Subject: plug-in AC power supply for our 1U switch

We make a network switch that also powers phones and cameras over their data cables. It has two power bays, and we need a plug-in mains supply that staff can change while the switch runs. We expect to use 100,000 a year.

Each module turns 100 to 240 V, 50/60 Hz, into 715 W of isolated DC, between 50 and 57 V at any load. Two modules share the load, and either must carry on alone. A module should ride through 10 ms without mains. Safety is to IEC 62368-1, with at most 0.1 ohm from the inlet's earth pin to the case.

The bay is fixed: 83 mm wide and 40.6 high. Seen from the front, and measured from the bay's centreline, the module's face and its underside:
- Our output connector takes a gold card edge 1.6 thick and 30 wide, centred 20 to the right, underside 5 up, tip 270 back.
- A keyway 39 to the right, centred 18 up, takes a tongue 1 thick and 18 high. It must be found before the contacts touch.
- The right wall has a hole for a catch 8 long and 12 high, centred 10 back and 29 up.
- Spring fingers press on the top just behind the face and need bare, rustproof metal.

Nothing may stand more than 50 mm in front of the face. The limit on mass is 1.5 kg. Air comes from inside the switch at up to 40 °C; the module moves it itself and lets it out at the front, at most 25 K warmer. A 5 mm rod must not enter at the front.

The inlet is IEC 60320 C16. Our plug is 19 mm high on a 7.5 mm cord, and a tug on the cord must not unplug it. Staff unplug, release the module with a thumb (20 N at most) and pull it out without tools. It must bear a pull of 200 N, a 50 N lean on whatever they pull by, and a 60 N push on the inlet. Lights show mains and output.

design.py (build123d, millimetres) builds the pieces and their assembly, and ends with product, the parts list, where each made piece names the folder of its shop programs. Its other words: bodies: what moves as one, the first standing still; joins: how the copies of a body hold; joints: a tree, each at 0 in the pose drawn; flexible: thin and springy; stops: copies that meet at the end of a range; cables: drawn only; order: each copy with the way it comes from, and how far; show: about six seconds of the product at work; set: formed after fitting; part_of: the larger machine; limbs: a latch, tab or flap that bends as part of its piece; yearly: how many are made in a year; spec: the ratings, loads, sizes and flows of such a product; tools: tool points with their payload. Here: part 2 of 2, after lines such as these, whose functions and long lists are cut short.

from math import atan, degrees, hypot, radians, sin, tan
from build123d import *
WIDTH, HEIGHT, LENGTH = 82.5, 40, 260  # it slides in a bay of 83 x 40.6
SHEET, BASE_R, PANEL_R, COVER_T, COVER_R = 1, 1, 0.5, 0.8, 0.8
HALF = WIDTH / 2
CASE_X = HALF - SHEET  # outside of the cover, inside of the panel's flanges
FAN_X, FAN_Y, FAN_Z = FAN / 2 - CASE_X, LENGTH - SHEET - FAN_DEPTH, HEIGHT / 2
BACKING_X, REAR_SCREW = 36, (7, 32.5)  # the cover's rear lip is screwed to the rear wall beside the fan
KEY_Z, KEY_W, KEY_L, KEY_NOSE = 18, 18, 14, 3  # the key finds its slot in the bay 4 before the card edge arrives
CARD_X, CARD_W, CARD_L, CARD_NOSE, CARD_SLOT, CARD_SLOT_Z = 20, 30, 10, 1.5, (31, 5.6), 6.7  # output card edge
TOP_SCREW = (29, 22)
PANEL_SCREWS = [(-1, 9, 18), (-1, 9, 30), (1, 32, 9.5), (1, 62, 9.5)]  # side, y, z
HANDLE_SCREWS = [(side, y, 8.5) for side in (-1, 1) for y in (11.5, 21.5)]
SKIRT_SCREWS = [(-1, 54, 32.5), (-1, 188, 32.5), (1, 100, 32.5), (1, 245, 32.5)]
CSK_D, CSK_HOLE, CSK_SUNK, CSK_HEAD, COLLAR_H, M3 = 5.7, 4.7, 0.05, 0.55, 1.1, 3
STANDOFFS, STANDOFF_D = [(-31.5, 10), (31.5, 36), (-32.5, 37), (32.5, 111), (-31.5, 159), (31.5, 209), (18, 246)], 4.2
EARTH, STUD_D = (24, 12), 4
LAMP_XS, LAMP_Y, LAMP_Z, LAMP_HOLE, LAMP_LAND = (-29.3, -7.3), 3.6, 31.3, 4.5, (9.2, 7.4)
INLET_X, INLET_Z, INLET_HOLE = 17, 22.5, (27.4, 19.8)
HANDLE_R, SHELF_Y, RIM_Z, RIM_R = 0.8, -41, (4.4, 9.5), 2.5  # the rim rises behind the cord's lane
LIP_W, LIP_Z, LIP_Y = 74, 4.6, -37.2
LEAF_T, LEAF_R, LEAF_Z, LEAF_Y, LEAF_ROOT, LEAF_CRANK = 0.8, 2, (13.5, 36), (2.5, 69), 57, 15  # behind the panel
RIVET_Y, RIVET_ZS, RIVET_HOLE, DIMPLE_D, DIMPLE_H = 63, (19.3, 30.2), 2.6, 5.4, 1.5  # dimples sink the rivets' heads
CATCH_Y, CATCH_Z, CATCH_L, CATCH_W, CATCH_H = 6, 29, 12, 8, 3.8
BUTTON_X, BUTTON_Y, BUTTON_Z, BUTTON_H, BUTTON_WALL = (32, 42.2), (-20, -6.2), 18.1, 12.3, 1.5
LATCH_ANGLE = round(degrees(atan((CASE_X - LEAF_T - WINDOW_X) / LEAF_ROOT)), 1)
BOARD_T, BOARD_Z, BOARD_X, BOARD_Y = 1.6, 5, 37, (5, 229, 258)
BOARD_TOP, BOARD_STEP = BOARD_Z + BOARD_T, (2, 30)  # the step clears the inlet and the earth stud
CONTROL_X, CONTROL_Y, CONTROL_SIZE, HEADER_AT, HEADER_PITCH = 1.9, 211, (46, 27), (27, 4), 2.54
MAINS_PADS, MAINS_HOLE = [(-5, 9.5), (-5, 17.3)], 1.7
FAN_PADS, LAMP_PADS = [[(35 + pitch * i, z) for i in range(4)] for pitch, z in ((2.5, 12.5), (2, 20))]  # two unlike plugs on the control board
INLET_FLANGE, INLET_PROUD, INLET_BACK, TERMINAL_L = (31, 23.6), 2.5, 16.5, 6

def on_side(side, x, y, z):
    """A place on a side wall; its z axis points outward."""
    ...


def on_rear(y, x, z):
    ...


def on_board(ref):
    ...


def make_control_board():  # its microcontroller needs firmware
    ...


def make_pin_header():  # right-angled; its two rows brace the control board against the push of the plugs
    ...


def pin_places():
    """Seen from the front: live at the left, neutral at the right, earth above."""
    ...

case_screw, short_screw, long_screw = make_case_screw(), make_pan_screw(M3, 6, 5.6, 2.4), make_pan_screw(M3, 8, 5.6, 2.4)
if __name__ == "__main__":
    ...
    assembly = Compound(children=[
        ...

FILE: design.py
        Location(Plane.YZ.offset(CONTROL_X)) * Pos(CONTROL_Y, BOARD_TOP) * make_control_board(),  # Control board-1
        on_board("J3") * make_pin_header(),  # Pin header-1
        *[on_side(s, HALF - CSK_SUNK, y, z) * case_screw for s, y, z in PANEL_SCREWS],  # Panel screw
        *[on_side(s, HALF - CSK_SUNK, y, z) * case_screw for s, y, z in HANDLE_SCREWS],  # Handle screw

        Location((*TOP_SCREW, HEIGHT - CSK_SUNK)) * case_screw,  # Cover screw-1
        *[on_side(s, CASE_X - CSK_SUNK, y, z) * case_screw for s, y, z in SKIRT_SCREWS],  # Cover screw
        on_rear(LENGTH + COVER_T - CSK_SUNK, *REAR_SCREW) * case_screw,  # Cover screw-6
    ])


def copies(name, count):
    return [f"{name}-{i + 1}" for i in range(count)]


def wire(d, finish, *points):
    return {"d": d, "finish": finish, "through": [["case", list(at), list(way)] for at, way in points]}


def on_control(pad):
    return CONTROL_X + BOARD_T, CONTROL_Y + pad[0], BOARD_TOP + pad[1]


def put(names, way, travel):
    return {"put": names, "from": way, "travel": travel}


TERMINALS = [(INLET_X + x, INLET_BACK + TERMINAL_L, INLET_Z + z) for x, z in pin_places()]
LAMP_LEADS = [(x + side * 1.27, LAMP_Y + 4, LAMP_Z) for x in LAMP_XS for side in (-1, 1)]
ABOVE, BELOW, FRONT, REAR, LEFT, RIGHT = (0, 0, 1), (0, 0, -1), (0, -1, 0), (0, 1, 0), (-1, 0, 0), (1, 0, 0)
C16 = "IEC 60320 C16 snap-in inlet 10 A 250 V"
FAN_UNIT = "fan 40 x 28 12 V 6 W 24 CFM 450 Pa"
CASE_SCREW = {"bought": "thin-head undercut countersunk screw M3x4, cross recess, locking patch", "material": "steel", "finish": "zinc steel",
              "threads": [{"male": True, "d": M3, "pitch": 0.5, "from": [0, 0, -CSK_HEAD], "to": [0, 0, -4]}]}
PRIMARY = ["Bridge rectifier-1", "Thermal cut-out-1", "Boost transistor-1", "Boost diode-1", *copies("Half-bridge transistor", 2)]
SECONDARY = copies("Output rectifier", 2)
LARGE_PARTS = [*copies("Line choke", 2), "Boost choke-1", "Bulk capacitor-1", "Main transformer-1", "Bias transformer-1"]

product = {
    "name": "Hot-swap 715 W AC power supply",
    "yearly": 100000,
    "part_of": "network switch",
    "pieces": {
        "Base": {"folder": "base", "material": "galvanised steel DX51D", "finish": "zinc steel"},
        "Cover": {"folder": "cover", "material": "galvanised steel DX51D", "finish": "zinc steel"},
        "Front panel": {"folder": "front_panel", "material": "steel DC01", "finish": "#3a3a3c paint"},  # its flanges are bare zinc
        "Handle": {"folder": "handle", "material": "structural steel S355", "finish": "#3a3a3c paint"},  # its arms are bare zinc
        "Shield strip": {"folder": "shield_strip", "material": "stainless steel 304", "finish": "stainless steel", "flexible": True},  # half hard
        "Latch leaf": {"folder": "latch_leaf", "material": "stainless steel 420", "finish": "stainless steel"},
        "Latch button": {"folder": "latch_button", "material": "PC V0", "finish": "#252525 plastic"},
        "Cord retainer": {"folder": "cord_retainer", "material": "PC-ABS V0", "finish": "#2a2a2a plastic", "set": True},
        "Rating label": {"folder": "rating_label", "material": "PET", "finish": "white plastic"},
        "Serial label": {"folder": "serial_label", "material": "PET", "finish": "white plastic"},
        "Code label": {"folder": "code_label", "material": "PET", "finish": "white plastic"},
        "Liner": {"folder": "liner", "material": "PC V0", "finish": "black plastic"},
        "Roof liner": {"folder": "roof_liner", "material": "PC V0", "finish": "black plastic"},
        "Main board": {"folder": "main_board", "material": "FR4", "finish": "green plastic"},
        "Control board": {"folder": "control_board", "material": "FR4", "finish": "green plastic"},
        "Primary heat sink": {"folder": "primary_sink", "material": "aluminium 6063-T6", "finish": "aluminium"},
        "Secondary heat sink": {"folder": "secondary_sink", "material": "aluminium 6063-T6", "finish": "aluminium"},
        "Inlet": {"bought": C16, "material": "PA6 V0", "finish": "#222222 plastic", "grams": 7},
        "Inlet line pin": {"bought": C16, "material": "brass", "finish": "nickel", "grams": 1},
        "Inlet earth pin": {"bought": C16, "material": "brass", "finish": "nickel", "grams": 1},
        "Lamp holder": {"bought": "snap-in holder for a 3 mm lamp", "material": "PA6", "finish": "#222222 plastic", "grams": 0.1},
        "Mains lamp": {"bought": "LED 3", "finish": "#1f8a4c plastic"},
        "Output lamp": {"bought": "LED 3", "finish": "clear"},  # green or red by polarity
        "Fan frame": {"bought": FAN_UNIT, "material": "PBT-GF30 V0", "finish": "black plastic", "grams": 30},
        "Fan impeller": {"bought": FAN_UNIT, "material": "PBT-GF30 V0", "finish": "black plastic", "grams": 14},
        # losses at 100 V and full load; the heat paste under these eight is not drawn
        "Bridge rectifier": {"bought": "bridge rectifier GBU 15 A 800 V, loss 14 W", "finish": "black plastic", "grams": 4},
        "Boost transistor": {"bought": "MOSFET TO-220F 600 V 60 mOhm, loss 8 W", "finish": "black plastic", "grams": 2},
        "Boost diode": {"bought": "SiC diode TO-220F 650 V 8 A, loss 3 W", "finish": "black plastic", "grams": 2},
        "Half-bridge transistor": {"bought": "MOSFET TO-220F 600 V 125 mOhm, loss 2.5 W", "finish": "black plastic", "grams": 2},
        "Output rectifier": {"bought": "Schottky diode TO-220F 200 V 30 A, loss 5 W", "finish": "black plastic", "grams": 2},
        "Thermal cut-out": {"bought": "bimetal thermostat TO-220, insulated, normally closed, opens at 120 C", "finish": "black plastic", "grams": 2},
        "Line choke": {"bought": "common-mode ring choke 2 x 4.5 mH 10 A", "finish": "copper", "grams": 28},
        "Boost choke": {"bought": "powder ring choke 620 uH 10 A", "finish": "copper", "grams": 65},
        "Bulk capacitor": {"bought": "electrolytic capacitor 470 uF 450 V 30 x 45", "finish": "#30201a plastic", "grams": 48},
        "Main transformer": {"bought": "resonant ferrite transformer size 35, 21 : 6 + 6 turns, 100 uH, leakage 20 uH, reinforced insulation", "finish": "#d8b020 plastic", "grams": 95},
        "Bias transformer": {"bought": "flyback ferrite transformer EE16 on an extended bobbin, 12 V triple-insulated and 15 V", "finish": "#d8b020 plastic", "grams": 9},
        "Pin header": {"bought": "right-angle pin header 2 x 8, 2.54 pitch", "finish": "black plastic", "grams": 1},
        "Panel screw": CASE_SCREW,
        "Handle screw": CASE_SCREW,
        "Cover screw": CASE_SCREW,
        "Board screw": {"bought": "ISO7045 M3x6 with locking patch"},
        "Sink screw": {"bought": "ISO7045 M3x6 with locking patch"},
        "Device screw": {"bought": "ISO7045 M3x8 with locking patch"},
        "Fan screw": {"bought": "TAPPING 3.9x9.5"},
        "Rivet": {"bought": "RIVET 2.5x1.8"},
        "Standoff": {"bought": "STANDOFF M3x5"},
        "Earth stud": {"bought": "STUD M4x8"},
        "Toothed washer": {"bought": "toothed lock washer DIN 6797 M4", "material": "steel", "finish": "zinc steel"},
        "Earth lug": {"bought": "crimp ring terminal M4", "material": "copper", "finish": "tin"},
        "Earth nut": {"bought": "ISO4032 M4"},
    },
    "bodies": {"case": ["Base-1"], "impeller": ["Fan impeller-1"]},
    "joins": [
        *[[name, "Base-1", "press"] for name in [*copies("Standoff", len(STANDOFFS)), "Earth stud-1"]],  # self-clinching
        *[[name, "Main board-1", "solder"] for name in [*PRIMARY, *SECONDARY, *LARGE_PARTS, "Pin header-1"]], ["Pin header-1", "Control board-1", "solder"],
        *[[name, "Front panel-1", "snap"] for name in ["Inlet-1", *copies("Lamp holder", 2)]], ["Cord retainer-1", "Handle-1", "stake"],
        ["Mains lamp-1", "Lamp holder-1", "snap"], ["Output lamp-1", "Lamp holder-2", "snap"],
        ["Shield strip-1", "Front panel-1", "clamp"],
        ["Latch button-1", "Latch leaf-1", "snap"],  # pressed over four barbs, for good
        ["Rating label-1", "Cover-1", "glue"], ["Serial label-1", "Cover-1", "glue"], ["Code label-1", "Handle-1", "glue"],
        ["Liner-1", "Base-1", "glue"], ["Roof liner-1", "Cover-1", "glue"],
        *[[name, "Main board-1", "glue"] for name in ("Bulk capacitor-1", "Boost choke-1", "Main transformer-1")]],
    "joints": [{"name": "fan", "type": "hinge", "on": "case", "moves": "impeller", "at": [FAN_X, FAN_Y, FAN_Z], "axis": FRONT}],
    "limbs": [{"name": "latch", "of": "Latch leaf-1", "box": [[BUTTON_Y[0], 0, -3], [LEAF_ROOT, HEIGHT, 6]],
               "at": [CASE_X - DIMPLE_H - LEAF_T / 2, LEAF_ROOT, sum(LEAF_Z) / 2], "axis": BELOW, "range": [0, LATCH_ANGLE], "with": ["Latch button-1"]}],
    "stops": [{"joint": "latch", "at": LATCH_ANGLE, "between": ["latch", "Front panel-1"]}],

    # the inlet's sleeved flag quick-connects, the lamp leads' insulating sleeve and the control board's two plugs are not drawn
    "cables": [
        wire(2.4, "brown rubber", (TERMINALS[0], REAR), ((5, 27, 20), LEFT), ((0, 19, 20), FRONT), ((*MAINS_PADS[0], 13), BELOW), ((*MAINS_PADS[0], BOARD_TOP), BELOW)),
        wire(2.4, "blue rubber", (TERMINALS[1], REAR), ((15, 33, 25), LEFT), ((-3, 27, 25), FRONT), ((*MAINS_PADS[1], 14), BELOW), ((*MAINS_PADS[1], BOARD_TOP), BELOW)),
        wire(2.4, "#7fb800 rubber", (TERMINALS[2], REAR), ((14, 29, 16), BELOW), ((6.5, 24, 6), FRONT), ((EARTH[0] - 12.5, EARTH[1], SHEET + 2.3), RIGHT)),
        *[wire(1, ("red rubber", "black rubber")[i % 2], (lead, REAR), *[((-3.4 + i % 2 * 1.1, y, 36.4 + i // 2 * 1.1), REAR) for y in (50, 190)],
               ((12 + 1.2 * i, 235, 36), REAR), (on_control(pad), LEFT))
          for i, (lead, pad) in enumerate(zip(LAMP_LEADS, LAMP_PADS))],
        *[wire(1, f"{colour} rubber", ((-1.5, FAN_Y, 32 - 1.1 * i), FRONT), ((3, 225 - 1.1 * i, 35), RIGHT), ((14 + 1.2 * i, 243, 30), REAR), (on_control(pad), LEFT))
          for i, (colour, pad) in enumerate(zip(("black", "red", "yellow", "blue"), FAN_PADS))]],

    "order": [
        {"put": ["Base-1"]},
        put([*copies("Standoff", len(STANDOFFS)), "Earth stud-1"], BELOW, 10),
        put(["Toothed washer-1"], ABOVE, 45), put(["Earth lug-1"], ABOVE, 45), put(["Toothed washer-2"], ABOVE, 45), put(["Earth nut-1"], ABOVE, 45),
        put(["Liner-1"], ABOVE, 45),
        {"group": "fan", "steps": [{"put": ["Fan frame-1", "Fan impeller-1"]}]}, put(["@fan"], ABOVE, 45),
        put(copies("Fan screw", 4), REAR, 15),
        {"group": "primary", "steps": [{"put": ["Primary heat sink-1"]}, put(PRIMARY, RIGHT, 15), put(copies("Device screw", 6), RIGHT, 15)]},
        {"group": "secondary", "steps": [{"put": ["Secondary heat sink-1"]}, put(SECONDARY, RIGHT, 15), put(copies("Device screw", 8)[6:], RIGHT, 15)]},
        {"group": "control", "steps": [{"put": ["Control board-1"]}, put(["Pin header-1"], RIGHT, 10)]},
        {"group": "board", "steps": [{"put": ["Main board-1"]}, put(["@primary"], ABOVE, 40), put(["@secondary"], ABOVE, 40),
                                     put(copies("Sink screw", 4), BELOW, 12), put(LARGE_PARTS, ABOVE, 40), put(["@control"], ABOVE, 40)]},
        {"put": ["@board"], "path": [[0, 0, 2.7], [0, -CARD_L - 2, 0], [0, 0, 45]]},
        put(copies("Board screw", len(STANDOFFS)), ABOVE, 45),
        {"group": "panel", "steps": [
            {"put": ["Front panel-1"]},
            {"put": ["Latch leaf-1"], "path": [[-CATCH_H - 0.2, 0, 0], [0, 25, 0], [-5, 0, 0], [0, 70, 0]]}, put(copies("Rivet", 2), RIGHT, 10),
            put(["Shield strip-1"], REAR, 30),
            put(["Inlet-1", *copies("Inlet line pin", 2), "Inlet earth pin-1"], FRONT, 70),
            put(copies("Lamp holder", 2), FRONT, 10), put(["Mains lamp-1", "Output lamp-1"], REAR, 10),
            put(["Latch button-1"], FRONT, 30)]},
        put(["@panel"], FRONT, 95),
        put(copies("Panel screw", 4)[:2], LEFT, 10), put(copies("Panel screw", 4)[2:], RIGHT, 10),
        {"group": "handle", "steps": [{"put": ["Handle-1"]}, put(["Cord retainer-1", "Code label-1"], ABOVE, 15)]},
        put(["@handle"], BELOW, 20), put(copies("Handle screw", 4)[:2], LEFT, 10), put(copies("Handle screw", 4)[2:], RIGHT, 10),
        {"group": "cover", "steps": [{"put": ["Cover-1"]}, put(["Roof liner-1"], BELOW, 20)]},
        put(["@cover"], ABOVE, 35), put(["Cover screw-1"], ABOVE, 10), put(["Cover screw-6"], REAR, 10),
        put(copies("Cover screw", 5)[1:3], LEFT, 10), put(copies("Cover screw", 5)[3:], RIGHT, 10),
        put(["Rating label-1", "Serial label-1"], ABOVE, 5)],
    "show": [{"move": {"latch": LATCH_ANGLE}, "seconds": 1}, {"move": {"latch": 0}, "seconds": 0.7}, {"light": True, "seconds": 0.8},
             {"move": {"fan": 2160}, "seconds": 3.5, "steady": True}],
    "spec": {
        "size": [LENGTH + KEY_L - SHELF_Y, None, HEIGHT], "grams": 1200, "volts": 230, "watts": 715,  # 100 to 240 V in, 715 W out
        "mates": [["Inlet-1", "IEC 60320 C16"], ["Base-1", "fan 40 seat"], ["Fan frame-1", "fan 40"]],
        "swap": {"pull": FRONT, "grip": "Handle-1", "release": "latch", "tools": False},
        "air": {"in": REAR, "watts": 70, "rise": 18},
        "amps": {"Inlet line pin-1": 10, "Inlet line pin-2": 10},
        "loads": [{"on": "Handle-1", "newtons": 200, "way": FRONT, "at": [0, SHELF_Y, 2]},
                  {"on": "Handle-1", "newtons": 50, "way": BELOW, "at": [0, LIP_Y, LIP_Z]},
                  {"on": "Inlet-1", "newtons": 60, "way": REAR, "at": [INLET_X, 0, INLET_Z]}]},
}
